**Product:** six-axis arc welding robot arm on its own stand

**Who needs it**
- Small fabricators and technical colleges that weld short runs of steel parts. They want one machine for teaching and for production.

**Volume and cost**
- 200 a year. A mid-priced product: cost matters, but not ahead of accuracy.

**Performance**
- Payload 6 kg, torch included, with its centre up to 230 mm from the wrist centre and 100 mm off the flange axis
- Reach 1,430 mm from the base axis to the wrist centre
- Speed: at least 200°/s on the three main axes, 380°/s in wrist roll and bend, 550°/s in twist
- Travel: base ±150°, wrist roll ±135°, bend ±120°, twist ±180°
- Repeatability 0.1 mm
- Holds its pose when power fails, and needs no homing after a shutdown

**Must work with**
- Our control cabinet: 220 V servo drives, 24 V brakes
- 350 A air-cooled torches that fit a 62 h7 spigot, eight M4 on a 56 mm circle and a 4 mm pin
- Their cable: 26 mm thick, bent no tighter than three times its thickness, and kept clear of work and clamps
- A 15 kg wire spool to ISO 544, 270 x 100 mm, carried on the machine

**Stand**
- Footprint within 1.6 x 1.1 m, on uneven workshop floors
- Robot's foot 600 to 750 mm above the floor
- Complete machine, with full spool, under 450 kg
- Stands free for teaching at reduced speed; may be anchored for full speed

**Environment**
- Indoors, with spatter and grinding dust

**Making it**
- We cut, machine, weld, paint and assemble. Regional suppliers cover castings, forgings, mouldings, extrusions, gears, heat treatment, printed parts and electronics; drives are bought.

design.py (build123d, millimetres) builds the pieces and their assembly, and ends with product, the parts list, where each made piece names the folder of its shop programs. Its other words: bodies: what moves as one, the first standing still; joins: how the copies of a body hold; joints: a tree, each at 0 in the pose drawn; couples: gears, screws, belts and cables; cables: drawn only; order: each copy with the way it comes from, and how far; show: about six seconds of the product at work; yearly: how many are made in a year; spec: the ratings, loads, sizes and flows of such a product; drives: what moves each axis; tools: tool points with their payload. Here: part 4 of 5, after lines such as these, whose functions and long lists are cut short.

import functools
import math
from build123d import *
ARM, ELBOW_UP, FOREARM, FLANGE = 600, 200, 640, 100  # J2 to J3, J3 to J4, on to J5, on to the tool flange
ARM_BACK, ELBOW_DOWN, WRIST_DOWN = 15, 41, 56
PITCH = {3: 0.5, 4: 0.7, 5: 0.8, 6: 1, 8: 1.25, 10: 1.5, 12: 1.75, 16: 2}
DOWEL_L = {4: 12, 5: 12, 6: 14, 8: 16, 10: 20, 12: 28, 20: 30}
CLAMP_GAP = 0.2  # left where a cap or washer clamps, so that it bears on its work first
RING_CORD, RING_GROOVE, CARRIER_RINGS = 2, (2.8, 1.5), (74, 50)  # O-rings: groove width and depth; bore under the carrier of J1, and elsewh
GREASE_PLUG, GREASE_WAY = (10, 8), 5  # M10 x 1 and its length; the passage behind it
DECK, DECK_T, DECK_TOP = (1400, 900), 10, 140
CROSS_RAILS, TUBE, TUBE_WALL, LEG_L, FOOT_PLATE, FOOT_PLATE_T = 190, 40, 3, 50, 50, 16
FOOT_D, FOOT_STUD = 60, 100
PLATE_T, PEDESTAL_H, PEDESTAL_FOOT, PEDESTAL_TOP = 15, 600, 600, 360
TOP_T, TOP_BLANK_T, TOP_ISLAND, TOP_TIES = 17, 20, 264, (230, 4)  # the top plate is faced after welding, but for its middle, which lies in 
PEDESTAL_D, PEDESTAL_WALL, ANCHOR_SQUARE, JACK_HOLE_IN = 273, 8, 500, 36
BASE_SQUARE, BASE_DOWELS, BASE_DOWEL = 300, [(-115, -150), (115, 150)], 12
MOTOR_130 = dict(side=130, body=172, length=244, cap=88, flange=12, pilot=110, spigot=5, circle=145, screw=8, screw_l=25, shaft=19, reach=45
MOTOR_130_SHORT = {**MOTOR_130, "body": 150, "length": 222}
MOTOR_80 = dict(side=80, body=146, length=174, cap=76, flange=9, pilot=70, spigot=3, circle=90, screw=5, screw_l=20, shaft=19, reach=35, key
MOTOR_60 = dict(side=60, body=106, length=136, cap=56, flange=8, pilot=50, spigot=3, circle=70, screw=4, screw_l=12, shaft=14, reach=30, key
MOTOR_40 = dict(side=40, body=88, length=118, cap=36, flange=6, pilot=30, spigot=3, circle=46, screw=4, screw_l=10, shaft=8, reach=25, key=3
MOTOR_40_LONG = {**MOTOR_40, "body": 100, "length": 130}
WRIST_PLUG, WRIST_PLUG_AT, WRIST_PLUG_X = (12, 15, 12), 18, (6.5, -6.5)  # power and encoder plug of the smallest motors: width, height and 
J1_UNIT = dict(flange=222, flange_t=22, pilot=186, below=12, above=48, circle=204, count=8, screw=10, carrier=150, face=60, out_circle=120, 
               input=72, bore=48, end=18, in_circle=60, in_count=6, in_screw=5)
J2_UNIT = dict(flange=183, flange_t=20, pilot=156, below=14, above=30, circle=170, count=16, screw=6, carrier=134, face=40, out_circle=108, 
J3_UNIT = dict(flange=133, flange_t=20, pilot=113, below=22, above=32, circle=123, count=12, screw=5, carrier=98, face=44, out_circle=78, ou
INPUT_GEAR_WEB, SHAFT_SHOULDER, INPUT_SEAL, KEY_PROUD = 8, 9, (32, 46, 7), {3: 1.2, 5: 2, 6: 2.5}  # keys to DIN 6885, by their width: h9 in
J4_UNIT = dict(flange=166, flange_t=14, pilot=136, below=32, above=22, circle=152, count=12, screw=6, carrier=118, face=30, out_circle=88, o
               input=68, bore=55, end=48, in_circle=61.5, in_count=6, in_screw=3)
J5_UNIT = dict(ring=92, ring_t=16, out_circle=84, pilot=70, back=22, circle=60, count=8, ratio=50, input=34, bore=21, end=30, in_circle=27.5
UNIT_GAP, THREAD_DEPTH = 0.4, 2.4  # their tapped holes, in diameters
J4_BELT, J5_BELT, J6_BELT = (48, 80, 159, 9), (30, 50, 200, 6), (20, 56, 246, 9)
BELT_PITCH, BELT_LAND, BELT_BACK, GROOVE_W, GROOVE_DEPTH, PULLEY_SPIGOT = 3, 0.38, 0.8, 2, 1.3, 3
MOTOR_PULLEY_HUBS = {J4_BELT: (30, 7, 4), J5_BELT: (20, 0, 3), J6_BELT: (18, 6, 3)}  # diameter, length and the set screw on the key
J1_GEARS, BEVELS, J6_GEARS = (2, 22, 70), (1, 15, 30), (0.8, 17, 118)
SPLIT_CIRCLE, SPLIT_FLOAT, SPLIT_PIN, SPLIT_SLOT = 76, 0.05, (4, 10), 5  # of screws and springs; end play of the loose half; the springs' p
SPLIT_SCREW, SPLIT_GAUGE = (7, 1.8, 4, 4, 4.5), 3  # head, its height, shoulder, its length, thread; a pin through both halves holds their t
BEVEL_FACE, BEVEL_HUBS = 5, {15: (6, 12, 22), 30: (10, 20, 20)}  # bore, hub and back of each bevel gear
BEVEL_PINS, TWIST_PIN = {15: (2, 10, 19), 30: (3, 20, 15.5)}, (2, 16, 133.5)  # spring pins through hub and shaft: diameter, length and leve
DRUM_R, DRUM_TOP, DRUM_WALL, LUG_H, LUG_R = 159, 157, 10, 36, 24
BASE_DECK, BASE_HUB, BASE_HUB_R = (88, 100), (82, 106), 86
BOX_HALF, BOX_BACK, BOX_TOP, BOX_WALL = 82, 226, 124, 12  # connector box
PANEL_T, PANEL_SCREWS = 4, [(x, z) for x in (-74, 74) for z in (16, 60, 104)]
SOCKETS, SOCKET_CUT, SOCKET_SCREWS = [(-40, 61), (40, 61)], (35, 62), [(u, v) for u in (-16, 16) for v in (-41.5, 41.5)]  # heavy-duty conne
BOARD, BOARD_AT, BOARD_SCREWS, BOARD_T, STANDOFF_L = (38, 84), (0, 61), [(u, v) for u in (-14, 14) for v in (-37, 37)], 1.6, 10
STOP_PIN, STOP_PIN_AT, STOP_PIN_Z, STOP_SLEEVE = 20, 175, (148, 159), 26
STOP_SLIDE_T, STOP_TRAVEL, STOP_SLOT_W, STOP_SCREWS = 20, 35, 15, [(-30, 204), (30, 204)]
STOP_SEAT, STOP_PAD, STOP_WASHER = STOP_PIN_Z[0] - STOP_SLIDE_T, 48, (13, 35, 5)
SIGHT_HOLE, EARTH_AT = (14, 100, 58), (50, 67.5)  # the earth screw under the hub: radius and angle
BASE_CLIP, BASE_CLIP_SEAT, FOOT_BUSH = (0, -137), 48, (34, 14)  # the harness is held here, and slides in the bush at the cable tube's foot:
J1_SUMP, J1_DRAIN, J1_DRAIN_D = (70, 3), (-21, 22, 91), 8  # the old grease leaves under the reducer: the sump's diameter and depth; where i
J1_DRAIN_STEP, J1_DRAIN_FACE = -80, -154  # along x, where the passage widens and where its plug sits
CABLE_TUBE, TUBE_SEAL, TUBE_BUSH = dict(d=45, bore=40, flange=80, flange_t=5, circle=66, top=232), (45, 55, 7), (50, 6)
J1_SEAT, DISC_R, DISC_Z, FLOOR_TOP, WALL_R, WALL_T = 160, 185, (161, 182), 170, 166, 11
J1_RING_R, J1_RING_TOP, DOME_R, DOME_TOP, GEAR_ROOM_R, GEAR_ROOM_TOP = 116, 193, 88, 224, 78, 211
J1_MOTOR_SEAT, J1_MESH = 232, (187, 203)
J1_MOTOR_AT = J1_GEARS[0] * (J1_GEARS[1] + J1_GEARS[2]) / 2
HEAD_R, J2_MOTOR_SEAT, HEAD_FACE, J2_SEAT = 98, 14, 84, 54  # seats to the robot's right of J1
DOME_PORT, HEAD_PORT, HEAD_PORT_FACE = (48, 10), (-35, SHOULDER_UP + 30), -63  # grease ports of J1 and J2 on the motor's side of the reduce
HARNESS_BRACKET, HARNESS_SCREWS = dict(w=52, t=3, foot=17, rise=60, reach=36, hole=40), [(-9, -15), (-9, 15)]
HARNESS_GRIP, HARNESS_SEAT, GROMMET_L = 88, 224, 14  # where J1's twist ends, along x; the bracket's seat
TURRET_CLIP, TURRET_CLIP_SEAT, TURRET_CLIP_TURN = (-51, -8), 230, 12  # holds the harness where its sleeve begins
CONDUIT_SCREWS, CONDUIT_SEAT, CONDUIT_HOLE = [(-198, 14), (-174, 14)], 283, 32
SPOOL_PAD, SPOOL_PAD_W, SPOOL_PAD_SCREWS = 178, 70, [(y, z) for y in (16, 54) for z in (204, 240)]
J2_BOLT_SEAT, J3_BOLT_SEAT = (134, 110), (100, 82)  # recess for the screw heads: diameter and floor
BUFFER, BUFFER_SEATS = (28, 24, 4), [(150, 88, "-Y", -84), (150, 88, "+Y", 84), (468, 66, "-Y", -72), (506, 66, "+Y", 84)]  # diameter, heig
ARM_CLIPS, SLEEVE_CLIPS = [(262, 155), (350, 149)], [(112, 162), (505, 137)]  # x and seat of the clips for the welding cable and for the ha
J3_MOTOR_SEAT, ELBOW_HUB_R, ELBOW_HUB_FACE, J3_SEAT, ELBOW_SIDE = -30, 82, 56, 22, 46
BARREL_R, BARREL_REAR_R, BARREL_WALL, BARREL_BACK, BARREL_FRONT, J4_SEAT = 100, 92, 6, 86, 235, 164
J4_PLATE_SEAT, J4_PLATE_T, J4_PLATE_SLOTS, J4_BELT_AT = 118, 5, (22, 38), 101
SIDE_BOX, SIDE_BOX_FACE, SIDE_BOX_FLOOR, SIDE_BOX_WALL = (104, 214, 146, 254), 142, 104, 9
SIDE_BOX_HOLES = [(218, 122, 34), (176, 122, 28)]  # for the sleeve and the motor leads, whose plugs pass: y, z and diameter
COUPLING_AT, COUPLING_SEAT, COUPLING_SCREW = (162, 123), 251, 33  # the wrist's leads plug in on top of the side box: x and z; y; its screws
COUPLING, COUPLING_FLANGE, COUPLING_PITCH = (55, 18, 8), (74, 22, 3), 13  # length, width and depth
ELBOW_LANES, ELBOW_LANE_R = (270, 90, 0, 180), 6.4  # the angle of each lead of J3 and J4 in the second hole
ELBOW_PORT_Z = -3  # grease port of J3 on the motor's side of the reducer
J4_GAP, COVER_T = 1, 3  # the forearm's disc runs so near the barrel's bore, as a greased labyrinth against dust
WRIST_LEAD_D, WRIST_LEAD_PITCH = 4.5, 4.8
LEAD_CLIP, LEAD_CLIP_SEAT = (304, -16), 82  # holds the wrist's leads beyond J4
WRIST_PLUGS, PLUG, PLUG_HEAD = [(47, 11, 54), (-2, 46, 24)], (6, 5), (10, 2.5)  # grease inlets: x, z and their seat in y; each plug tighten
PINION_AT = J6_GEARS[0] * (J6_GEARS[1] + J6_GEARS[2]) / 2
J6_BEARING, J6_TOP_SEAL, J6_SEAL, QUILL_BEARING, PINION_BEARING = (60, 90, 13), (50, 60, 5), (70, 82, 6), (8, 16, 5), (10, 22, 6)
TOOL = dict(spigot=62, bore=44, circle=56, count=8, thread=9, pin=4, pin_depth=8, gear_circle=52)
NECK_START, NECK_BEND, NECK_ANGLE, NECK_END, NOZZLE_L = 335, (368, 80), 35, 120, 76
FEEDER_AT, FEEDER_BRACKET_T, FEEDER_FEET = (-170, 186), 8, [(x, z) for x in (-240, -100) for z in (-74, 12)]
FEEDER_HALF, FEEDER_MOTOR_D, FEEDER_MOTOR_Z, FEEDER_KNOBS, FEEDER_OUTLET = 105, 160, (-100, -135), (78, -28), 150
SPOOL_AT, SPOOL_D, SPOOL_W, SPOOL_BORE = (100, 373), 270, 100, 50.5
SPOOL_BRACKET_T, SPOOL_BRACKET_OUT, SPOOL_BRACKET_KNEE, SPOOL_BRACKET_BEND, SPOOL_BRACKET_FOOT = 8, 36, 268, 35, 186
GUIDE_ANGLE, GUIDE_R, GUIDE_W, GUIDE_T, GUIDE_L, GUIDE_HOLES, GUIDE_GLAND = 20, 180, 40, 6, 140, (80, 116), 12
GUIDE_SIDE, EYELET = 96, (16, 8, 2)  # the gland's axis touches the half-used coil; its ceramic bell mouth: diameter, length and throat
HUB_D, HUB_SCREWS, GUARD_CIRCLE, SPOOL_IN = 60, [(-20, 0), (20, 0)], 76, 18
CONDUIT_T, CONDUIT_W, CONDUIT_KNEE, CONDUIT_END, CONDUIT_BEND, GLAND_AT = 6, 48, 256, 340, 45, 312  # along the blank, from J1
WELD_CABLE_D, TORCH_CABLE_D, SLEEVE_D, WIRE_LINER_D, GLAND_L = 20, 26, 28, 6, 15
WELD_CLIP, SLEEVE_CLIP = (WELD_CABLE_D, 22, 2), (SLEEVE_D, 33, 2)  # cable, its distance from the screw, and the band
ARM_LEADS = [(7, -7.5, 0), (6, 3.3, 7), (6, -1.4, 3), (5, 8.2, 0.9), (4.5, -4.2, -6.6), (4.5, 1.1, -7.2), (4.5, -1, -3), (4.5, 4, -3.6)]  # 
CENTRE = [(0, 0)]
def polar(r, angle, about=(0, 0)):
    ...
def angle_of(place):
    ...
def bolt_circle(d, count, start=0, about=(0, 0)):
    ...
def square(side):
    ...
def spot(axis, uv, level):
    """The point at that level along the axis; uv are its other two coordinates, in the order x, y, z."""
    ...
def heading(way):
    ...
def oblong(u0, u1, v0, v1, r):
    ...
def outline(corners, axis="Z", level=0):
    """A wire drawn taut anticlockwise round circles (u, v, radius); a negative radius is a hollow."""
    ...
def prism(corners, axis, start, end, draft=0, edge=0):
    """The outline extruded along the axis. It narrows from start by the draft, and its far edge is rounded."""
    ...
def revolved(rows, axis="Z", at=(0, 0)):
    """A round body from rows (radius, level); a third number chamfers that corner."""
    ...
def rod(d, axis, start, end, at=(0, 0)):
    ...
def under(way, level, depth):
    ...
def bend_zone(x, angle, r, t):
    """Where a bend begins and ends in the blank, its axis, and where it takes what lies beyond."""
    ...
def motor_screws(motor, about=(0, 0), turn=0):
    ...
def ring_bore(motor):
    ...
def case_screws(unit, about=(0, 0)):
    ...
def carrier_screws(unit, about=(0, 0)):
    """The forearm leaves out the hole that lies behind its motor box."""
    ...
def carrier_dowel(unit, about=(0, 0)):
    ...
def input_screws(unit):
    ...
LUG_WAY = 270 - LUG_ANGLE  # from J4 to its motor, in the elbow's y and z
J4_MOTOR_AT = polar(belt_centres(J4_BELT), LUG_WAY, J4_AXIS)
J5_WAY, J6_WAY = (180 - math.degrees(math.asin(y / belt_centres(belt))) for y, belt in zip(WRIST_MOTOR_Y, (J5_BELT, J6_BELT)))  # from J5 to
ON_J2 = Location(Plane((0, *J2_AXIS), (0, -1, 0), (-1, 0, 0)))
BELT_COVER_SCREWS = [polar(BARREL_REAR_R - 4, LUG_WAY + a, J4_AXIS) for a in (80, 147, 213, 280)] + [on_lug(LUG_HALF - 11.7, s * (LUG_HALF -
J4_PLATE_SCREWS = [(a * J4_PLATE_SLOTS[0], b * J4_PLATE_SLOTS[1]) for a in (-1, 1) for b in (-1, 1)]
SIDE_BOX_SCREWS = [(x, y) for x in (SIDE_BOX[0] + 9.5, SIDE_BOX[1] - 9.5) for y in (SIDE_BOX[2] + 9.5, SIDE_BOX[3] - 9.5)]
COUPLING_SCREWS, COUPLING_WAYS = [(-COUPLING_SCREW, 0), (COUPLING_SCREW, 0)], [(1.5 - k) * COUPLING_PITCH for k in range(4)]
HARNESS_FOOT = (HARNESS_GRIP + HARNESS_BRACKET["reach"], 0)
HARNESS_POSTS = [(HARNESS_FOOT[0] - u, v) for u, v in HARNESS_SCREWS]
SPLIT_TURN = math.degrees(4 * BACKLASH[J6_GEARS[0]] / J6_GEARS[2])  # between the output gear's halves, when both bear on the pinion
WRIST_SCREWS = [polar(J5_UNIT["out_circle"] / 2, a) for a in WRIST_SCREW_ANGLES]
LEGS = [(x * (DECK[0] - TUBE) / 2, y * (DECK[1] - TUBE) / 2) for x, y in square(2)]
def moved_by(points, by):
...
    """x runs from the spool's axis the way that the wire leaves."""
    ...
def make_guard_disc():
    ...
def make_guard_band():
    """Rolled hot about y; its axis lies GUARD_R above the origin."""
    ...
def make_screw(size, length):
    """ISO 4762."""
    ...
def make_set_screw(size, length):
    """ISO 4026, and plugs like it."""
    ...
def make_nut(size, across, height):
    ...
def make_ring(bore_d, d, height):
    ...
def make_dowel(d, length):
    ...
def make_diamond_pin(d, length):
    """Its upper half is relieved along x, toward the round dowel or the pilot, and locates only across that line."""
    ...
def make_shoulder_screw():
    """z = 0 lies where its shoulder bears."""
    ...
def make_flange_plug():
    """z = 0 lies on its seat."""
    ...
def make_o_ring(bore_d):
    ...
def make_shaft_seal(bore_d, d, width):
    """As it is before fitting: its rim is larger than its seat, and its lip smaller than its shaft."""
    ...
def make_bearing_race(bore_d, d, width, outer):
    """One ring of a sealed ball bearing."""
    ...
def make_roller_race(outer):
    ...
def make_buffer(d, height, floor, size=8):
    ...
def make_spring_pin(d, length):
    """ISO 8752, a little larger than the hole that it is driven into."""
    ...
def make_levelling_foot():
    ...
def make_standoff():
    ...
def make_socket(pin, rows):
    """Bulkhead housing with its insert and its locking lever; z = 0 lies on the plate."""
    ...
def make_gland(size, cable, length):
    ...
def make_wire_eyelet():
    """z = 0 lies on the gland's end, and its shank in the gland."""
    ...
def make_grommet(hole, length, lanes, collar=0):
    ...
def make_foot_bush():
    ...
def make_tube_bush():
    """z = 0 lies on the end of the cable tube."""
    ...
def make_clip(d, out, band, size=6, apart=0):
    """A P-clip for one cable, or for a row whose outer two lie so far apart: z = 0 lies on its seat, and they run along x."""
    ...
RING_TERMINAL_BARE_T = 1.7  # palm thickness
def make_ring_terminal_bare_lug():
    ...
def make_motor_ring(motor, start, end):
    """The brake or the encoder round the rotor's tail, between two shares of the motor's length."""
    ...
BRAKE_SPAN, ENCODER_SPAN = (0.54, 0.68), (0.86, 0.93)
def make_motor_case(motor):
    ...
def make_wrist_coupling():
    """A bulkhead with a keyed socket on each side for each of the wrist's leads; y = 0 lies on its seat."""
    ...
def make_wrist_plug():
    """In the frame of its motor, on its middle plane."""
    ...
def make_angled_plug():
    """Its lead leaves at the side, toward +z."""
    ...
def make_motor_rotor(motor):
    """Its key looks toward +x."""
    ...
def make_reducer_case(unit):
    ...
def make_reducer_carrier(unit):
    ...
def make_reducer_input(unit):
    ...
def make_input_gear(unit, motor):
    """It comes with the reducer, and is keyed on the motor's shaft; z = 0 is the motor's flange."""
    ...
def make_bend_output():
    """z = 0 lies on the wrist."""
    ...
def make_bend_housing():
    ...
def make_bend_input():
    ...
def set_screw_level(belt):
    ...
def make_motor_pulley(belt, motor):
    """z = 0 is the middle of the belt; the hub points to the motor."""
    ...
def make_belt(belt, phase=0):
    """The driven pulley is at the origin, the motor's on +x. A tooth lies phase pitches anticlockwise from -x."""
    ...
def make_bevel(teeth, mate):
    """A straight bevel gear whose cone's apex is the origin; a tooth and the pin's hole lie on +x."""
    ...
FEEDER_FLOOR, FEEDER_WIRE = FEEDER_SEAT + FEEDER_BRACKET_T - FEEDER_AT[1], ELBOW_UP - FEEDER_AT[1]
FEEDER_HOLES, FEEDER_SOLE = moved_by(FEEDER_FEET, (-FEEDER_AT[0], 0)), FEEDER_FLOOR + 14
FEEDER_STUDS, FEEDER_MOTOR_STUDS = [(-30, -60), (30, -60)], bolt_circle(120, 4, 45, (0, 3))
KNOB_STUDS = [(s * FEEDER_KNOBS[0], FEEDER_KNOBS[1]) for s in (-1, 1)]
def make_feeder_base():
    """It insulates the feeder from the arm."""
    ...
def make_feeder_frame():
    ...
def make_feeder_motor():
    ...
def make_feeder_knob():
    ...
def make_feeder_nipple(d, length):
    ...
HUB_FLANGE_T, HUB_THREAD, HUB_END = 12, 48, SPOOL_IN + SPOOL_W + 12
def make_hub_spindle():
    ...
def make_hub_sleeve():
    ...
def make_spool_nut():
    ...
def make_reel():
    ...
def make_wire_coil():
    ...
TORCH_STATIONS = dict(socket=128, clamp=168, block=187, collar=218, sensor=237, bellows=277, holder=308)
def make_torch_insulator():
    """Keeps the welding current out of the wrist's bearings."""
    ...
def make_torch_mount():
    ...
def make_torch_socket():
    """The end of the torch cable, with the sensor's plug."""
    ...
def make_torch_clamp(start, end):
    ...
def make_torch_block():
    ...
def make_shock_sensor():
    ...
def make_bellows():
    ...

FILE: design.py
def make_neck_holder():
    start = TORCH_STATIONS["holder"]
    with BuildPart() as holder:
        add([prism(centred(28, 30, 5), "Z", start, NECK_START, 0, 1), prism(oblong(-8, 8, -25, -10, 3), "Z", start + 4, NECK_START - 8), rod(11, "X", 6, 14, (-19, start + 11))])
    return holder.part


NECK_TIP = Pos(-NECK_BEND[1], 0, NECK_BEND[0]) * Rot(0, -NECK_ANGLE, 0) * Pos(NECK_BEND[1], 0, NECK_END - NOZZLE_L)  # where the nozzle begins


def make_neck():
    (start, radius), d = NECK_BEND, 18
    with BuildPart() as neck:
        add([rod(d, "Z", NECK_START, start), Solid.revolve(Face(outline([(0, 0, d / 2)], "Z", start)), NECK_ANGLE, Axis((-radius, 0, start), (0, -1, 0))), NECK_TIP * rod(d, "Z", NOZZLE_L - NECK_END, 0)])
    return neck.part


def make_nozzle():
    with BuildPart() as nozzle:
        add(revolved([(0, 0), (10, 0, 1), (10, 22), (10.5, 22), (10.5, 38), (10, 39), (10.5, 40), (10.5, NOZZLE_L - 22), (9, NOZZLE_L), (7.5, NOZZLE_L), (8, NOZZLE_L - 26), (3, NOZZLE_L - 26), (3, NOZZLE_L - 1, 1), (0, NOZZLE_L - 1)]))
    return nozzle.part


# ================================================================ the list of pieces
PIECES, SHAPES, PLACES, BODIES, JOINS = {}, {}, {}, {"stand": []}, []
IRON, CAST_ALUMINIUM, ALUMINIUM, PLATE = "ductile iron", "aluminium A356", "aluminium 6061-T6", "mild steel S235"
CARBON_STEEL, TOUGH_STEEL, GEAR_STEEL = "steel C45", "alloy steel 42CrMo4", "case-hardening steel 16MnCr5"
ORANGE, BLACK = "#e8742c paint", "#1b1b1d paint"


def made(material, finish, *makers):
    for make in makers:
        folder = make.__name__.removeprefix("make_")
        name = folder.replace("_", " ").capitalize()
        PIECES[name], SHAPES[name] = {"folder": folder, "material": material, "finish": finish}, make


def bought(name, what, make, *sizes, **facts):
    PIECES[name], SHAPES[name] = {"bought": what, **facts}, functools.partial(make, *sizes)
    return name


def unit(what, *parts):
    """The parts of something that is sold as one: name, material, finish, grams, threads, function and its sizes."""
    for name, material, finish, grams, threads, *make in parts:
        bought(name, what, *make, material=material, finish=finish, grams=grams, **({"threads": threads} if threads else {}))


def thread(size, start, end, at=CENTRE, axis="Z", male=False, pitch=None):
    return [{"male": male, "d": size, "pitch": pitch or PITCH[size], "from": list(spot(axis, p, start)), "to": list(spot(axis, p, end))} for p in at]


# The foundry delivers the iron stress relieved, and the aluminium heat treated to T6.
made(IRON, BLACK, make_base)
made(IRON, ORANGE, make_turret, make_lower_arm)
made(CAST_ALUMINIUM, ORANGE, make_elbow_housing, make_forearm, make_side_cover, make_cable_cover, make_wrist_body)
made(PLATE, BLACK, make_deck, make_leg, make_long_rail, make_cross_rail, make_foot_plate, make_pedestal_foot, make_pedestal_tube, make_pedestal_top)
made(PLATE, BLACK, make_connector_plate, make_conduit_bracket, make_harness_bracket, make_spool_bracket, make_guide_arm)
made("structural steel S355", BLACK, make_feeder_bracket)
made("structural steel S355", "blackened steel", make_stop_slide)
made(PLATE, "blackened steel", make_roll_motor_plate, make_wrist_motor_plate)
made(ALUMINIUM, ORANGE, make_belt_cover, make_junction_cover, make_gear_case_plate, make_bevel_cover, make_bearing_ring, make_seal_cap)
made(ALUMINIUM, "aluminium", make_roll_pulley, make_bend_pulley, make_twist_pulley, make_torch_adapter)
made(CARBON_STEEL, "blackened steel", make_cable_tube, make_quill, make_tool_flange)
made(TOUGH_STEEL, "ground steel", make_cross_shaft)
made(TOUGH_STEEL, "steel", make_centre_gear, make_output_gear, make_split_gear)
made(GEAR_STEEL, "ground steel", make_turret_pinion, make_pinion_shaft)
made("acetal (POM)", "white plastic", make_liner)
made("PA12", "black plastic", make_torch_guide)
made("spring steel", "steel", make_split_spring, make_shaft_spring)
made("acrylic", "clear", make_guard_disc, make_guard_band)
made("FR4", "green plastic", make_battery_board)

MOTORS = {  # sizes, rated torque, highest speed, and the grams of stator, rotor, brake and encoder
    "850 W": (MOTOR_130_SHORT, 5.4, 4000, 5200, 1500, 600, 100),
    "1800 W": (MOTOR_130, 11.5, 4000, 7400, 2400, 900, 100),
    "750 W": (MOTOR_80, 2.4, 5000, 2200, 650, 350, 60),
    "400 W": (MOTOR_60, 1.27, 6000, 1150, 330, 200, 50),
    "150 W": (MOTOR_40_LONG, 0.48, 6000, 560, 130, 60, 12),
    "100 W": (MOTOR_40, 0.32, 6000, 470, 100, 60, 12),
}
for power, (motor, torque, rpm, *grams) in MOTORS.items():
    unit(f"AC servo motor 220 V {power}, {torque} N m, {rpm} rpm at most, {motor['side']} flange, with key, oil seal, 24 V brake and absolute encoder",
         (f"Motor {power} stator", "aluminium", "#1d1e20 paint", grams[0], [], make_motor_case, motor),
         (f"Motor {power} rotor", "steel", "steel", grams[1], motor["end"] and thread(motor["end"], motor["reach"], motor["reach"] - THREAD_DEPTH * motor["end"] - 2), make_motor_rotor, motor),
         (f"Motor {power} brake", "steel", "zinc steel", grams[2], [], make_motor_ring, motor, *BRAKE_SPAN),
         (f"Motor {power} encoder", "PC", "green plastic", grams[3], [], make_motor_ring, motor, *ENCODER_SPAN))


def reducer(name, what, sizes, grams, *make_input):
    face, size, hollow = sizes["face"], sizes["out_screw"], "end" in sizes
    unit(what, (f"{name} reducer case", "steel", "blackened steel", grams[0], [], make_reducer_case, sizes),
         (f"{name} reducer output", "steel", "steel", grams[1], thread(size, face, face - THREAD_DEPTH * size, carrier_screws(sizes)), make_reducer_carrier, sizes),
         (f"{name} reducer input", "steel", "ground steel", grams[2], hollow and thread(sizes["in_screw"], -sizes["end"], 3.4 * sizes["in_screw"] - sizes["end"], input_screws(sizes)), *make_input))


reducer("J1", "hollow cycloidal reducer 490 N m, 32.54 to 1, with main bearings, seals and pilot O-ring", J1_UNIT, (5600, 7600, 1100), make_reducer_input, J1_UNIT)
reducer("J2", "cycloidal reducer 600 N m, 102.17 to 1, with main bearings, seals, pilot O-ring and input gear", J2_UNIT, (3400, 5500, 190), make_input_gear, J2_UNIT, MOTOR_130)
reducer("J3", "cycloidal reducer 245 N m, 126 to 1, with main bearings, seals, pilot O-ring and input gear", J3_UNIT, (1400, 2250, 150), make_input_gear, J3_UNIT, MOTOR_80)
reducer("J4", "large-bore hollow strain wave reducer size 32, 50 to 1, 43 N m, greased, with crossed roller bearing and gap seals on its input", J4_UNIT, (1500, 1200, 500), make_reducer_input, J4_UNIT)
unit("flat hollow strain wave reducer size 20, 50 to 1, greased and sealed, with crossed roller bearing",
     ("J5 reducer case", "steel", "blackened steel", 340, thread(3, J5_UNIT["back"], J5_UNIT["back"] - THREAD_DEPTH * 3, bolt_circle(J5_UNIT["circle"], J5_UNIT["count"])), make_bend_housing),
     ("J5 reducer output", "steel", "steel", 360, thread(3, 0, 8.5, WRIST_SCREWS), make_bend_output),
     ("J5 reducer input", "steel", "ground steel", 110, thread(3, J5_UNIT["end"], J5_UNIT["end"] - 3.4 * 3, input_screws(J5_UNIT)), make_bend_input))
for axis, belt, motor, grams in (("J4", J4_BELT, MOTOR_60, 60), ("J5", J5_BELT, MOTOR_40_LONG, 13), ("J6", J6_BELT, MOTOR_40, 10)):
    hub, hub_l, size = MOTOR_PULLEY_HUBS[belt]
    unit(f"timing pulley HTD 3M, {belt[0]} teeth, {belt[3]} mm belt, bore {motor['shaft']} with keyway",
         (f"{axis} motor pulley", "aluminium", "aluminium", grams, thread(size, key_top(motor) + 0.3, hub / 2, [(0, set_screw_level(belt))], "X"), make_motor_pulley, belt, motor))
PINION_TURN = -SPLIT_TURN / 2 * J6_GEARS[2] / J6_GEARS[1]  # the pinion stands midway between them
CROSS_TURN = -PINION_TURN * BEVELS[2] / BEVELS[1]
TWIST_PHASE = (CROSS_TURN - WRIST_DOWN - J6_WAY) * J6_BELT[1] / 360 % 1
for axis, belt, phase in (("J4", J4_BELT, 0), ("J5", J5_BELT, 0), ("J6", J6_BELT, TWIST_PHASE)):
    bought(f"{axis} belt", f"timing belt round-tooth 3 mm, {belt[3]} wide, endless, {belt[2] * BELT_PITCH} long, {belt[2]} teeth", make_belt, belt, phase, material="rubber", finish="black rubber", grams=round(belt[2] * belt[3] / 150), flexible=True)
for name, teeth, mate, grams in (("Bevel pinion", *BEVELS[1:], 9), ("Bevel wheel", *BEVELS[:0:-1], 32)):
    unit(f"hardened bevel gear, module {BEVELS[0]}, {teeth} teeth, bore {BEVEL_HUBS[teeth][0]}, cross-drilled, lapped with its mate", (name, GEAR_STEEL, "blackened steel", grams, [], make_bevel, teeth, mate))
for (d, length, *_), shear, grams in zip((*BEVEL_PINS.values(), TWIST_PIN, SPLIT_PIN), (2.82, 6.32, 2.82, 11.24), (0.15, 0.7, 0.25, 0.6)):
    unit(f"slotted spring pin ISO 8752 {d} x {length}, heavy duty, {shear} kN", (f"Spring pin {d}x{length}", "spring steel", "blackened steel", grams, [], make_spring_pin, d, length))
for code, sizes in (("688", QUILL_BEARING), ("6900", PINION_BEARING)):  # with rubber seals on both sides, which keep the wrist's grease off the belts
    bought(f"Bearing {code} outer ring", f"BEARING {code}", make_bearing_race, *sizes, True)
    bought(f"Bearing {code} inner ring", f"BEARING {code}", make_bearing_race, *sizes, False)
unit("crossed roller bearing 60 x 90 x 13, split outer ring, 24.3 kN",
     ("J6 bearing outer ring", "bearing steel", "ground steel", 173, [], make_roller_race, True), ("J6 bearing inner ring", "bearing steel", "ground steel", 127, [], make_roller_race, False))
for name, sizes, grams in (("Input seal", INPUT_SEAL, 14), ("Tube seal", TUBE_SEAL, 14), ("Gear seal", J6_TOP_SEAL, 9), ("Flange seal", J6_SEAL, 17)):
    unit("rotary shaft seal {} x {} x {}, type A, nbr".format(*sizes), (name, "rubber", "black rubber", grams, [], make_shaft_seal, *sizes))
for d in sorted({ring_bore(MOTOR_130), ring_bore(MOTOR_80), *CARRIER_RINGS}):
    bought(f"O-ring {d}", f"ORING {d}x{RING_CORD}", make_o_ring, d)
for d in (TOOL["pin"], BASE_DOWEL, STOP_PIN):
    bought(f"Dowel {d}", f"ISO2338 {d}x{DOWEL_L[d]}", make_dowel, d, DOWEL_L[d])
bought("Nut M16", "ISO4032 M16", make_nut, 16, 24, 14.8)
bought("Washer M16", "ISO7089 M16", make_ring, 17, 30, 3)
bought("Washer M5", "ISO7089 M5", make_ring, 5.3, 10, 1)
bought("Washer M3", "ISO7089 M3", make_ring, 3.2, 7, 0.5)
unit("large or penny washer ISO7093 M3, 9 x 0.8, zinc steel", ("Large washer M3", "steel", "zinc steel", 0.4, [], make_ring, 3.2, 9, 0.8))
unit("large washer ISO 7094 M6, 6.6 x 22 x 2", ("End washer", "steel", "zinc steel", 5, [], make_ring, 6.6, 22, 2))
unit("hardened clamping washer DIN 6340 M12, 13 x 35 x 5", ("Stop washer", "steel", "blackened steel", 32, [], make_ring, *STOP_WASHER))
unit("hardened and ground diamond locating pin 12 x 28, with a shank of r6 for a press fit", ("Diamond pin", "steel", "ground steel", 23, [], make_diamond_pin, BASE_DOWEL, DOWEL_L[BASE_DOWEL]))
for sizes, grams in ((J1_UNIT, 10), (J2_UNIT, 5), (J3_UNIT, 2.5), (J4_UNIT, 1.5)):
    d = sizes["dowel"]
    unit(f"hardened and ground diamond locating pin {d} x {DOWEL_L[d]}, with a shank of s6 for a press fit", (f"Diamond pin {d}", "steel", "ground steel", grams, [], make_diamond_pin, d, DOWEL_L[d]))
unit("slotted shoulder screw DIN 923 M3 x 4", ("Shoulder screw", "steel", "blackened steel", 1, thread(3, 0, -SPLIT_SCREW[-1], male=True), make_shoulder_screw))
unit("shim ring 8 x 10.5 x 1, chosen in steps of 0.05 to set the bevels' play", ("Shim", "steel", "steel", 0.3, [], make_ring, 8.1, 10.5, 1))
unit("ground spacer 10 x 13 x 4", ("Spacer", "steel", "ground steel", 2, [], make_ring, 10.1, 13, 4))
for name, finish in (("Grease plug M10", ORANGE), ("Drain plug M10", BLACK)):
    unit("taper screw plug DIN906 M10x1, steel, hexagon socket 5", (name, "steel", finish, 4, thread(GREASE_PLUG[0], 0, -GREASE_PLUG[1], male=True, pitch=1), make_set_screw, *GREASE_PLUG))
unit("collar screw plug M6 x 5 with bonded sealing ring, head 10, hexagon socket", ("Grease plug M6", "steel", ORANGE, 2, thread(PLUG[0], 0, -PLUG[1], male=True), make_flange_plug))
unit("urethane buffer 28 x 24 on a steel washer, counterbored for M8, 12 mm of stroke", ("Arm buffer", "rubber", "black rubber", 14, [], make_buffer, *BUFFER))
unit("urethane sleeve for a 20 mm pin, 26 x 11", ("Stop sleeve", "rubber", "black rubber", 4, [], make_ring, 0.96 * STOP_PIN, STOP_SLEEVE, STOP_PIN_Z[1] - STOP_PIN_Z[0]))
unit("levelling foot M16 x 100, base 60, 1500 kg", ("Levelling foot", "steel", "zinc steel", 390, thread(16, 28, FOOT_STUD, male=True), make_levelling_foot))
unit("hexagon standoff M3 x 10, female-female, 5.5 across flats, brass", ("Standoff", "brass", "brass", 2, thread(3, 0, STANDOFF_L), make_standoff))
unit("heavy-duty connector size 10 B, bulkhead housing with lever and three clip-in modules, 32 crimp contacts and earth, 400 V, 6 of 40 A and the rest 16 A", ("Power socket", "aluminium", "grey paint", 190, [], make_socket, 2.5, 8))
unit("heavy-duty connector size 10 B, bulkhead housing with lever and three clip-in modules, 40 crimp contacts and screen, 250 V 10 A", ("Signal socket", "aluminium", "grey paint", 180, [], make_socket, 1.6, 10))
for name, what in (("power", "power and brake plug, 6 contacts, 250 V 5 A"), ("encoder", "encoder plug, 7 contacts and screen, 30 V")):
    unit(f"keyed {what}, for a 40 flange servo motor", (f"Wrist {name} plug", "PA6", "black plastic", 4, [], make_wrist_plug))
    unit(f"keyed {what}, right-angled", (f"Angled {name} plug", "PA6", "black plastic", 4, [], make_angled_plug))
unit("bulkhead coupling for two power and two encoder plugs of 40 flange servo motors, keyed and screened, 250 V 5 A", ("Wrist coupling", "PA6", "black plastic", 22, [], make_wrist_coupling))
unit("bare ring terminal 4 mm2, M5", ("Earth terminal", "copper, tinned", "tin", 1.5, [], make_ring_terminal_bare_lug))
GROMMETS = [
    ("Harness grommet", 9, HARNESS_BRACKET["hole"], GROMMET_L, [(SLEEVE_D, 0, 0)], 3),
    ("Sleeve grommet", 2, SIDE_BOX_HOLES[0][2], SIDE_BOX_WALL, [(SLEEVE_D, 0, 0)]),
    ("Lead grommet", 3, SIDE_BOX_HOLES[1][2], SIDE_BOX_WALL, [(d, *polar(ELBOW_LANE_R, angle)) for (d, *_), angle in zip(ARM_LEADS, ELBOW_LANES)]),
]
for name, grams, hole, length, lanes, *collar in GROMMETS:
    unit(f"split grommet {hole} x {length}, {len(lanes)}-way, with strain relief, nbr", (name, "rubber", "black rubber", grams, [], make_grommet, hole, length, lanes, *collar))
unit("split cable bush for a 40 mm bore, nylon", ("Foot bush", "PA6", "black plastic", 7, [], make_foot_bush))
unit("insulating end bush for 45 mm conduit, nylon", ("Tube bush", "PA6", "black plastic", 7, [], make_tube_bush))
for name, sizes, grams in (("Cable clip", WELD_CLIP, 14), ("Sleeve clip", SLEEVE_CLIP, 22)):
    unit(f"P-clip {sizes[0]} mm, band 14 wide, rubber-lined steel, M6", (name, "steel", "zinc steel", grams, [], make_clip, *sizes))

unit("P-clip for four 4.5 mm cables in a row, band 14 wide, nylon, M4", ("Lead clip", "PA6", "black plastic", 1, [], make_clip, WRIST_LEAD_D, -LEAD_CLIP[1], 1, 4, 3 * WRIST_LEAD_PITCH))
for name, size, cable, grams in (("Welding gland", CONDUIT_HOLE, WELD_CABLE_D, 36), ("Wire gland", GUIDE_GLAND, WIRE_LINER_D, 4)):  # of nylon: the wire is live while it welds
    unit(f"cable gland M{size} x 1.5, long thread, cable to {cable} mm, nylon", (name, "PA6", "black plastic", grams, thread(size, 0, -GLAND_L, male=True, pitch=1.5), make_gland, size, cable, GLAND_L))
    unit(f"locknut M{size} x 1.5, nylon", (f"{name} nut", "PA6", "black plastic", grams / 8, thread(size, 0, 6, pitch=1.5), make_nut, size, size + 5, 6))
unit("ceramic wire guide eyelet, bell mouth 16, throat 2, shank 6", ("Wire eyelet", "ceramic", "white plastic", 4, [], make_wire_eyelet))
FEEDER_THREADS = [
    *thread(6, FEEDER_SOLE, FEEDER_SOLE - 9, FEEDER_STUDS, "Y", True), *thread(10, 60, 80, KNOB_STUDS, "Y", True), *thread(5, FEEDER_MOTOR_Z[0], FEEDER_MOTOR_Z[0] + 13, FEEDER_MOTOR_STUDS),
    *(t for s in (-1, 1) for t in thread(12, s * FEEDER_HALF, s * (FEEDER_HALF - 16), [(FEEDER_WIRE, 0)], "X")),
]
unit("four-roll wire feeder for robots, 24 V 90 W, with gas valve and an insulating base with brass inserts",
     ("Feeder base", "PA6-GF30", "black plastic", 420, thread(8, FEEDER_FLOOR, FEEDER_SOLE, FEEDER_HOLES, "Y") + thread(6, FEEDER_SOLE, FEEDER_SOLE - 12, FEEDER_STUDS, "Y"), make_feeder_base),
     ("Feeder frame", "aluminium", "#9c9890 paint", 2300, FEEDER_THREADS, make_feeder_frame),
     ("Feeder motor", "steel", "zinc steel", 1900, thread(5, FEEDER_MOTOR_Z[0], FEEDER_MOTOR_Z[0] + 10, FEEDER_MOTOR_STUDS, male=True), make_feeder_motor),
     ("Feeder rear knob", "PA6", "black plastic", 40, thread(10, 0, 24), make_feeder_knob),
     ("Feeder front knob", "PA6", "black plastic", 40, thread(10, 0, 24), make_feeder_knob),
     ("Feeder outlet", "brass", "brass", 250, thread(12, 0, -12, male=True), make_feeder_nipple, TORCH_CABLE_D, FEEDER_OUTLET - FEEDER_HALF),
     ("Feeder inlet", "brass", "brass", 30, thread(12, 0, -12, male=True), make_feeder_nipple, 12, 24))
unit("spool hub 50 mm with drive pin, for spools to ISO 544, with its own friction brake",
     ("Hub spindle", "steel", "zinc steel", 520, thread(8, 0, HUB_FLANGE_T, HUB_SCREWS), make_hub_spindle),
     ("Hub sleeve", "PA6", "black plastic", 240, thread(HUB_THREAD, HUB_END - 16, HUB_END, male=True, pitch=3), make_hub_sleeve))
unit("spool nut M48 x 3", ("Spool nut", "PA6", "black plastic", 30, thread(HUB_THREAD, 0, 12, pitch=3), make_spool_nut))
unit("spool of welding wire 1.2 mm, 15 kg", ("Reel", "PS", "#26272a plastic", 750, [], make_reel), ("Wire coil", "steel", "copper", 15000, [], make_wire_coil))
TORCH_PARTS = [
    ("Torch insulator", "phenolic laminate", "#5d5a48 plastic", 70, [], make_torch_insulator),
    ("Torch mount", "aluminium", "#5d5a48 paint", 90, [], make_torch_mount),
    ("Torch socket", "PA6", "black plastic", 260, [], make_torch_socket),
    ("Torch upper clamp", "brass", "brass", 150, [], make_torch_clamp, TORCH_STATIONS["clamp"], TORCH_STATIONS["block"]),
    ("Torch block", "aluminium", "#a09a8c paint", 200, [], make_torch_block),
    ("Torch lower clamp", "brass", "brass", 150, [], make_torch_clamp, TORCH_STATIONS["collar"], TORCH_STATIONS["sensor"]),
    ("Shock sensor", "aluminium", "aluminium", 330, [], make_shock_sensor),
    ("Sensor bellows", "rubber", "black rubber", 90, [], make_bellows),
    ("Neck holder", "brass", "brass", 190, [], make_neck_holder),
    ("Torch neck", "copper", "black plastic", 230, [], make_neck),
    ("Gas nozzle", "brass", "brass", 110, [], make_nozzle),
]
unit("robot welding torch 350 A, air-cooled, 35 degree neck, with insulating flange, mount and shock sensor", *TORCH_PARTS)


# ================================================================ where each copy goes, in the order of assembly
def seat(frame, way, level, at=(0, 0), turn=0):
    """A place in that frame whose z points along way."""
    return frame * Location(Plane(spot(way, at, level), heading("Y" if way[-1] == "X" else "X"), heading(way))) * Rot(0, 0, turn)


def point(frame, *place):
    return [round(v, 3) for v in (frame * Pos(*place)).position]


def direction(frame, *way):
    return [round(v, 5) for v in (frame * Pos(Vector(*way).normalized())).position - frame.position]


def put(name, body, *places):
    known = PLACES.setdefault(name, [])
    names = [f"{name}-{len(known) + k}" for k in range(1, len(places) + 1)]
    known += places
    BODIES.setdefault(body, []).extend(names)
    return names


def copies(name):
    shape = SHAPES[name]()
    return [place * shape for place in PLACES[name]]


def first(names):
    return {"put": names}


def step(names, frame, way, travel):
    return {"put": names, "from": direction(frame, *heading(way)), "travel": travel}


def group(name, frame, way, travel, *steps):
    return [{"group": name, "steps": list(steps)}, step([f"@{name}"], frame, way, travel)]


def fit(name, body, frame, way, level, at=CENTRE, travel=40, turn=0):
    """Copies that come down onto that level along their own z."""
    return step(put(name, body, *(seat(frame, way, level, p, turn) for p in at)), frame, way, travel)


def screws(size, length, body, frame, way, level, at=CENTRE, painted=False, room=30):
    """Class 12.9, set with medium thread locker."""
    name = bought(f"{'Painted screw' if painted else 'Screw'} M{size}x{length}", f"ISO4762 M{size}x{length}", make_screw, size, length, finish=ORANGE if painted else "blackened steel")
    return fit(name, body, frame, way, level, at, length + room)


def set_screw(size, length, body, frame, motor, level):
    """Onto the key of a motor's shaft, from the +x of its frame."""
    name = bought(f"Set screw M{size}x{length}", f"ISO4026 M{size}x{length}", make_set_screw, size, length, finish="blackened steel")
    return fit(name, body, frame, "+X", key_top(motor) + length, [(0, level)], 25)


def spring_pin(d, length, level, body, frame, *through):
    return joined("press", through, fit(f"Spring pin {d}x{length}", body, frame, "+X", length / 2, [(0, level)], length + 20))


def joined(how, others, to):
    """Joins the copies of a step to the given ones, and hands the step on."""
    JOINS.extend([a, b, how] for a in to["put"] for b in others)
    return to


def dowel(d, body, into, frame, way, level, at):
    return joined("press", [into], fit(f"Dowel {d}", body, frame, way, under(way, level, DOWEL_L[d] / 2), at))


def carrier_pin(sizes, body, into, frame, way, level):
    """Pressed into the bare casting. The pilot centres the reducer's carrier."""
    d, at = sizes["dowel"], carrier_dowel(sizes)
    return joined("press", [into], fit(f"Diamond pin {d}", body, frame, way, under(way, level, DOWEL_L[d] / 2), at, turn=sum(heading(way)) * angle_of(at[0])))


def servo(power, body, rotor, place, turn=0):
    return put(f"Motor {power} rotor", rotor, place * Rot(0, 0, turn)) + [copy for part in ("stator", "brake", "encoder") for copy in put(f"Motor {power} {part}", body, place)]


def gearing(axis, case, output, driven):
    """The three parts of a reducer, each with its body and place."""
    return put(f"{axis} reducer case", *case) + put(f"{axis} reducer output", *output) + put(f"{axis} reducer input", *driven)


def bearing(name, outer, inner, place):
    return put(f"{name} outer ring", outer, place) + put(f"{name} inner ring", inner, place)


def bolted_motor(motor, body, frame, way, level, at=(0, 0), turn=0):
    """The four screws of a flange that lies on that level; they come from way."""
    return screws(motor["screw"], motor["screw_l"], body, frame, way, under(way, level, -motor["flange"]), motor_screws(motor, at, turn))


def nuts(frame, level, bolts):
    """A washer and a nut under each of four anchor bolts."""
    return [fit(name, "stand", frame, "-Z", level - below, [bolt], 60) for bolt in bolts for name, below in (("Washer M16", 0), ("Nut M16", 3))]


def o_ring(d, body, frame, way, level, at=(0, 0)):
    return fit(f"O-ring {d}", body, frame, way, under(way, level, RING_GROOVE[1] - RING_CORD / 2), [at], 10)


def pulley_turn(belt, phase=0):
    """How far the motor's pulley is turned from the line of centres, so that it meshes."""
    return (phase - belt[2] / 2) % 1 * 360 / belt[0]


FLOOR, FOOT = Location(), Pos(0, 0, DECK_TOP + PEDESTAL_H)
SHOULDER = FOOT * ON_J2
LOWER = SHOULDER * Rot(0, 0, 90 + ARM_BACK)
LOWER_END = LOWER * Pos(ARM, 0, 0)
ELBOW = LOWER_END * Rot(0, 0, -90 - ELBOW_DOWN)
FORE = ELBOW * Pos(0, ELBOW_UP, 0)
FORE_END = FORE * Pos(FOREARM, 0, 0)
WRIST = FORE_END * Rot(0, 0, -WRIST_DOWN)
TWIST, PINION, CROSS = seat(WRIST, "+X", 0), seat(WRIST, "+X", 0, (0, PINION_AT), PINION_TURN - 90), WRIST * Rot(0, 0, 180 + CROSS_TURN)
EARTH = FOOT * Pos(*polar(*EARTH_AT), BASE_HUB[0]) * Rot(0, 0, EARTH_AT[1]) * Rot(180, 0, 0)
COUPLED = ELBOW * Pos(COUPLING_AT[0], COUPLING_SEAT, COUPLING_AT[1])
FEEDER = ELBOW * Pos(*FEEDER_AT, 0)
SPOOL_FACE = SPOOL_PAD + SPOOL_BRACKET_OUT + SPOOL_BRACKET_T
SPOOL = seat(FOOT, "+X", SPOOL_FACE, SPOOL_AT)
GUIDE = SPOOL * Pos(0, 0, -SPOOL_BRACKET_T - GUIDE_T) * Rot(0, 0, GUIDE_ANGLE)
WIRE_GLAND = GUIDE * bend_zone(GUIDE_R, 90, GUIDE_T, GUIDE_T)[3] * Pos(GUIDE_R + GUIDE_HOLES[0], GUIDE_SIDE, 0)
CONDUIT = seat(FOOT, "+Z", CONDUIT_SEAT, (0, CONDUIT_SCREWS[0][1]), 180)
WELD_GLAND = CONDUIT * bend_zone(CONDUIT_KNEE, -CONDUIT_BEND, CONDUIT_T, CONDUIT_T)[3] * Pos(GLAND_AT, 0, 0)
GRIP_UNDER = HARNESS_SEAT + HARNESS_BRACKET["rise"] + HARNESS_BRACKET["t"] + 3 - GROMMET_L  # the lower end of the harness's grommet


def stand_steps():
    """Platform and pedestal are MAG welded."""
    under_deck, (x, y) = DECK_TOP - DECK_T, LEGS[0]
    sole, middle = under_deck - LEG_L - FOOT_PLATE_T, under_deck - TUBE / 2
    rails = lambda name, way, start, across: joined("weld", ["Deck-1"], step(put(name, "stand", *(seat(FLOOR, way, start, (u, middle)) for u in across)), FLOOR, "-Z", 100))
    JOINS.extend([f"Foot plate-{k}", f"Leg-{k}", "weld"] for k in (1, 2, 3, 4))
    JOINS.extend([f"{rail}-{k}", f"Leg-{leg}", "weld"] for rail, k, legs in (("Long rail", 1, (1, 2)), ("Long rail", 2, (3, 4)), ("Cross rail", 1, (1, 4)), ("Cross rail", 2, (2, 3))) for leg in legs)
    JOINS.extend([f"Cross rail-{k}", f"Long rail-{side}", "weld"] for k in (3, 4) for side in (1, 2))
    return [
        first(put("Deck", "stand", Pos(0, 0, under_deck))),
        joined("weld", ["Deck-1"], fit("Leg", "stand", FLOOR, "-Z", under_deck, LEGS)),
        rails("Long rail", "+X", TUBE / 2 - x, (y, -y)),
        rails("Cross rail", "+Y", TUBE / 2 - y, (x, -x, CROSS_RAILS, -CROSS_RAILS)),
        fit("Foot plate", "stand", FLOOR, "-Z", sole + FOOT_PLATE_T, LEGS),
        *(s for k, leg in enumerate(LEGS, 1) for s in group(f"foot {k}", FLOOR, "-Z", 50, first(put("Levelling foot", "stand", Pos(*leg))), fit("Nut M16", "stand", FLOOR, "+Z", sole - 14.8, [leg], 60))),
        *group("pedestal", FLOOR, "+Z", 50,
               first(put("Pedestal foot", "stand", Pos(0, 0, DECK_TOP))),
               joined("weld", ["Pedestal foot-1"], fit("Pedestal tube", "stand", FLOOR, "+Z", DECK_TOP + PLATE_T)),
               joined("weld", ["Pedestal tube-1"], fit("Pedestal top", "stand", FOOT, "+Z", -TOP_T))),
        fit("Washer M16", "stand", FLOOR, "+Z", DECK_TOP + PLATE_T, square(ANCHOR_SQUARE)),
        screws(16, 50, "stand", FLOOR, "+Z", DECK_TOP + PLATE_T + 3, square(ANCHOR_SQUARE)),
        *nuts(FLOOR, under_deck, square(ANCHOR_SQUARE)),
        dowel(BASE_DOWEL, "stand", "Pedestal top-1", FOOT, "+Z", 0, BASE_DOWELS[:1]),
        joined("press", ["Pedestal top-1"], fit("Diamond pin", "stand", FOOT, "+Z", -DOWEL_L[BASE_DOWEL] / 2, BASE_DOWELS[1:], turn=angle_of(BASE_DOWELS[1]))),
    ]


def base_steps():
    unit_at, motor_at, outside = seat(FOOT, "-Z", J1_SEAT, turn=-45), seat(FOOT, "-Z", J1_MOTOR_SEAT, (0, J1_MOTOR_AT), 90), BOX_BACK + PANEL_T
    meshing, standoffs = (J1_GEARS[2] / 4 + 0.5) % 1 * 360 / J1_GEARS[1], moved_by(BOARD_SCREWS, BOARD_AT)
    turret = group("turret", FOOT, "+Z", 140,
                   first(put("Turret", "turret", FOOT)),
                   joined("press", ["Turret-1"], fit("Tube seal", "turret", FOOT, "+Z", DOME_TOP - TUBE_SEAL[2])),
                   *group("J1 reducer", FOOT, "-Z", 70,
                          first(gearing("J1", ("turret", unit_at), ("stand", unit_at), ("J1 gear", seat(FOOT, "-Z", J1_SEAT)))),
                          fit("Centre gear", "J1 gear", FOOT, "+Z", 0),
                          screws(5, 20, "J1 gear", FOOT, "+Z", J1_MESH[0] + 3, input_screws(J1_UNIT))),
                   screws(10, 40, "turret", FOOT, "-Z", J1_SEAT - J1_UNIT["flange_t"], case_screws(J1_UNIT)))
    return [
        *group("base", FOOT, "+Z", 40,
               first(put("Base", "stand", FOOT)),
               o_ring(CARRIER_RINGS[1], "stand", FOOT, "-Z", BASE_HUB[0]),
               step(put("Cable tube", "stand", FOOT), FOOT, "-Z", 240),
               screws(5, 12, "stand", FOOT, "-Z", BASE_HUB[0] - CABLE_TUBE["flange_t"], bolt_circle(CABLE_TUBE["circle"], 4)),
               joined("press", ["Cable tube-1"], step(put("Foot bush", "stand", FOOT * Pos(0, 0, BASE_HUB[0] - CABLE_TUBE["flange_t"])), FOOT, "-Z", 100)),
               fit("Sleeve clip", "stand", FOOT, "-Z", BASE_CLIP_SEAT, [BASE_CLIP], 60),
               screws(6, 12, "stand", FOOT, "-Z", BASE_CLIP_SEAT - SLEEVE_CLIP[2], [BASE_CLIP]),
               fit("Drain plug M10", "stand", FOOT, "-X", J1_DRAIN_FACE, [J1_DRAIN[1:]]),
               carrier_pin(J1_UNIT, "stand", "Base-1", FOOT, "+Z", J1_SEAT - J1_UNIT["face"]),
               fit("Stop slide", "stand", FOOT, "+Z", STOP_SEAT),
               fit("Stop washer", "stand", FOOT, "+Z", STOP_PIN_Z[0], STOP_SCREWS),
               screws(12, 45, "stand", FOOT, "+Z", STOP_PIN_Z[0] + STOP_WASHER[2], STOP_SCREWS),
               dowel(STOP_PIN, "stand", "Stop slide-1", FOOT, "+Z", STOP_PIN_Z[1] - DOWEL_L[STOP_PIN] / 2, [(0, STOP_PIN_AT)]),
               joined("press", [f"Dowel {STOP_PIN}-1"], fit("Stop sleeve", "stand", FOOT, "+Z", STOP_PIN_Z[0], [(0, STOP_PIN_AT)])),
               o_ring(CARRIER_RINGS[0], "stand", FOOT, "+Z", J1_SEAT - J1_UNIT["face"]),
               *turret,
               screws(12, 35, "stand", FOOT, "-Z", BASE_HUB[0], carrier_screws(J1_UNIT)),
               step(put("Earth terminal", "stand", EARTH), FOOT, "-Z", 100),
               fit("Washer M5", "stand", EARTH, "+Z", RING_TERMINAL_BARE_T),
               screws(5, 10, "stand", EARTH, "+Z", RING_TERMINAL_BARE_T + 1)),
        joined("press", ["Cable tube-1"], fit("Tube bush", "stand", FOOT, "+Z", CABLE_TUBE["top"])),
        fit("Grease plug M10", "turret", FOOT, "+Z", DOME_TOP, [DOME_PORT]),
        fit("Grease plug M10", "turret", FOOT, "+Y", HEAD_PORT_FACE, [HEAD_PORT]),
        fit("Washer M16", "stand", FOOT, "+Z", LUG_H, square(BASE_SQUARE)),
        screws(16, 100, "stand", FOOT, "+Z", LUG_H + 3, square(BASE_SQUARE)),
        *nuts(FOOT, -TOP_T, square(BASE_SQUARE)),
        o_ring(ring_bore(MOTOR_130), "turret", FOOT, "+Z", J1_MOTOR_SEAT, (0, J1_MOTOR_AT)),
        *group("J1 motor", FOOT, "+Z", 120,
               first(servo("850 W", "turret", "J1 rotor", motor_at, meshing)),
               fit("Turret pinion", "J1 rotor", motor_at, "+Z", SHAFT_SHOULDER, turn=meshing),
               fit("End washer", "J1 rotor", motor_at, "+Z", MOTOR_130["reach"] + CLAMP_GAP),
               screws(6, 16, "J1 rotor", motor_at, "+Z", MOTOR_130["reach"] + CLAMP_GAP + 2)),
        bolted_motor(MOTOR_130, "turret", motor_at, "-Z", 0),
        *group("connector plate", FOOT, "+Y", 60,
               first(put("Connector plate", "stand", seat(FOOT, "-Y", outside))),
               fit("Standoff", "stand", FOOT, "-Y", BOX_BACK, standoffs),
               screws(3, 8, "stand", FOOT, "+Y", outside, standoffs),
               *(fit(name, "stand", FOOT, "+Y", outside, [at]) for name, at in zip(("Power socket", "Signal socket"), SOCKETS)),
               screws(4, 8, "stand", FOOT, "+Y", outside + 4, [p for at in SOCKETS for p in moved_by(SOCKET_SCREWS, at)]),
               fit("Battery board", "stand", FOOT, "-Y", BOX_BACK - STANDOFF_L, [BOARD_AT]),
               screws(3, 6, "stand", FOOT, "-Y", BOX_BACK - STANDOFF_L - BOARD_T, standoffs)),
        screws(4, 10, "stand", FOOT, "+Y", outside, PANEL_SCREWS),
        fit("Harness bracket", "turret", FOOT, "+Z", HARNESS_SEAT, [HARNESS_FOOT], 120, 180),
        screws(5, 10, "turret", FOOT, "+Z", HARNESS_SEAT + HARNESS_BRACKET["t"], HARNESS_POSTS, room=70),
        joined("press", ["Harness bracket-1"], fit("Harness grommet", "turret", FOOT, "+Z", GRIP_UNDER, [(HARNESS_GRIP, 0)])),
        fit("Sleeve clip", "turret", FOOT, "+Z", TURRET_CLIP_SEAT, [TURRET_CLIP], turn=TURRET_CLIP_TURN),
        screws(6, 12, "turret", FOOT, "+Z", TURRET_CLIP_SEAT + SLEEVE_CLIP[2], [TURRET_CLIP]),
    ]


def cycloidal_steps(axis, sizes, power, housing, body, frame, arm_frame, level, motor_level, turn=0):
    """A reducer and its motor, from the two sides of their housing."""
    motor, rotor, motor_at = MOTORS[power][0], f"{axis} rotor", seat(frame, "+Z", motor_level, turn=turn)
    return [
        step(gearing(axis, (body, frame * Pos(0, 0, level)), ("lower arm", arm_frame * Pos(0, 0, level)), (rotor, motor_at)), frame, "+Z", 90),
        screws(sizes["screw"], 30, body, frame, "+Z", level + sizes["flange_t"], case_screws(sizes)),
        joined("press", [housing], fit("Input seal", body, frame, "-Z", motor_level + SHAFT_SHOULDER + INPUT_SEAL[2])),
        o_ring(ring_bore(motor), body, frame, "-Z", motor_level),
        step(servo(power, body, rotor, motor_at), frame, "-Z", 60),
        bolted_motor(motor, body, frame, "-Z", motor_level),
        screws(motor["end"], 20, rotor, motor_at, "+Z", motor["reach"] + INPUT_GEAR_WEB),
    ]


def clipped(name, sizes, seats):
    """Clips of one kind, each under its screw on the lower arm."""
    for x, level in seats:
        yield fit(name, "lower arm", LOWER, "+Z", level, [(x, sizes[1])])
        yield screws(6, 12, "lower arm", LOWER, "+Z", level + sizes[2], [(x, sizes[1])])


def belt_step(name, body, place):
    # An endless belt is slipped over its pulleys while the motor's plate is loose
    return {"put": put(name, body, place), "in_place": "wound"}


def lower_arm_steps():
    return [
        *cycloidal_steps("J2", J2_UNIT, "1800 W", "Turret-1", "turret", SHOULDER, LOWER, J2_SEAT, J2_MOTOR_SEAT),
        *group("lower arm", LOWER, "+Z", 50,
               first(put("Lower arm", "lower arm", LOWER)),
               carrier_pin(J2_UNIT, "lower arm", "Lower arm-1", LOWER, "-Z", J2_SEAT + J2_UNIT["face"]),
               carrier_pin(J3_UNIT, "lower arm", "Lower arm-1", LOWER_END, "-Z", J3_SEAT + J3_UNIT["face"]),
               *(o_ring(CARRIER_RINGS[1], "lower arm", LOWER, "-Z", level, (x, 0)) for x, level in ((0, J2_SEAT + J2_UNIT["face"]), (ARM, J3_SEAT + J3_UNIT["face"])))),
        screws(10, 35, "lower arm", LOWER, "+Z", J2_BOLT_SEAT[1], carrier_screws(J2_UNIT)),
        fit("Grease plug M10", "lower arm", LOWER, "+Z", J2_BOLT_SEAT[1]),
        *(s for x, z, way, level in BUFFER_SEATS for s in (fit("Arm buffer", "lower arm", LOWER, way, level, [(x, z)]), screws(8, 16, "lower arm", LOWER, way, under(way, level, -BUFFER[2]), [(x, z)]))),
        *clipped("Cable clip", WELD_CLIP, ARM_CLIPS),
        *clipped("Sleeve clip", SLEEVE_CLIP, SLEEVE_CLIPS),
    ]

def coupling_plugs(way):
    """The plugs of the harness inside the side box, or those of the wrist's own leads outside it. They latch"""
    kind, face, turn = ("Angled", COUPLING_FLANGE[2], 180) if way == "+Y" else ("Wrist", -COUPLING[2], 0)
    for k, x in enumerate(COUPLING_WAYS):
        place = COUPLED * Pos(x, face, 0) * Rot(0, 0, turn) * Pos(0, MOTOR_40["side"] / 2 + 1.5, WRIST_PLUG_AT)
        yield joined("press", ["Wrist coupling-1"], step(put(f"{kind} {'encoder' if k % 2 else 'power'} plug", "elbow", place), ELBOW, way, 16))


def elbow_steps():
    unit_at, motor_face = seat(FORE, "+X", J4_SEAT), J4_PLATE_SEAT + J4_PLATE_T
    pulley_at, motor_at = seat(FORE, "-X", J4_SEAT - J4_UNIT["end"], turn=-LUG_WAY), seat(ELBOW, "-X", motor_face, J4_MOTOR_AT, -LUG_WAY)
    turn, reach = pulley_turn(J4_BELT), motor_face - J4_BELT_AT
    return [
        *group("elbow", ELBOW, "-Z", 60,
               first(put("Elbow housing", "elbow", ELBOW)),
               fit("Grease plug M10", "elbow", ELBOW, "-X", -ELBOW_HUB_R, [(0, ELBOW_PORT_Z)]),
               *(joined("press", ["Elbow housing-1"], step(put(name, "elbow", seat(ELBOW, "+X", SIDE_BOX[0] + 1, (y, z))), ELBOW, "-X", 20)) for name, (y, z, _) in zip(("Sleeve grommet", "Lead grommet"), SIDE_BOX_HOLES)),
               *cycloidal_steps("J3", J3_UNIT, "750 W", "Elbow housing-1", "elbow", ELBOW, LOWER_END, J3_SEAT, J3_MOTOR_SEAT, -90),
               *group("J4 reducer", ELBOW, "+X", 160,
                      first(gearing("J4", ("elbow", unit_at), ("forearm", unit_at), ("J4 input", unit_at * Rot(0, 0, LUG_WAY)))),
                      fit("Roll pulley", "J4 input", pulley_at, "+Z", 0),
                      screws(J4_UNIT["in_screw"], 25, "J4 input", FORE, "-X", J4_BELT_AT - J4_BELT[3] / 2 - 0.5, bolt_circle(J4_UNIT["in_circle"], J4_UNIT["in_count"], LUG_WAY))),
               screws(6, 25, "elbow", unit_at, "+Z", J4_UNIT["flange_t"], case_screws(J4_UNIT)),
               *group("J4 motor", ELBOW, "+X", 150,
                      first(servo("400 W", "elbow", "J4 rotor", motor_at * Rot(0, 0, 180), turn - 180)),
                      fit("Roll motor plate", "elbow", motor_at, "+Z", 0),
                      bolted_motor(MOTOR_60, "elbow", motor_at, "-Z", 0),
                      fit("J4 motor pulley", "J4 rotor", motor_at, "+Z", reach, turn=turn),
                      set_screw(4, 6, "J4 rotor", motor_at * Rot(0, 0, turn), MOTOR_60, reach + set_screw_level(J4_BELT))),
               screws(4, 12, "elbow", motor_at, "-Z", 0, J4_PLATE_SCREWS),
               belt_step("J4 belt", "elbow", seat(FORE, "-X", J4_BELT_AT, turn=-LUG_WAY)),
               step(put("Belt cover", "elbow", seat(ELBOW, "+X", BARREL_BACK - COVER_T)), ELBOW, "+Y", 240),
               screws(4, 10, "elbow", ELBOW, "-X", BARREL_BACK - COVER_T, BELT_COVER_SCREWS),
               step(put("Wrist coupling", "elbow", COUPLED), ELBOW, "+Y", 30),
               screws(3, 8, "elbow", COUPLED, "+Y", COUPLING_FLANGE[2], COUPLING_SCREWS),
               *coupling_plugs("-Y"),
               fit("Junction cover", "elbow", ELBOW, "+Z", SIDE_BOX_FACE),
               screws(4, 10, "elbow", ELBOW, "+Z", SIDE_BOX_FACE + COVER_T, SIDE_BOX_SCREWS)),
        screws(8, 30, "lower arm", LOWER_END, "+Z", J3_BOLT_SEAT[1], carrier_screws(J3_UNIT)),
        fit("Grease plug M10", "lower arm", LOWER_END, "+Z", J3_BOLT_SEAT[1]),
    ]
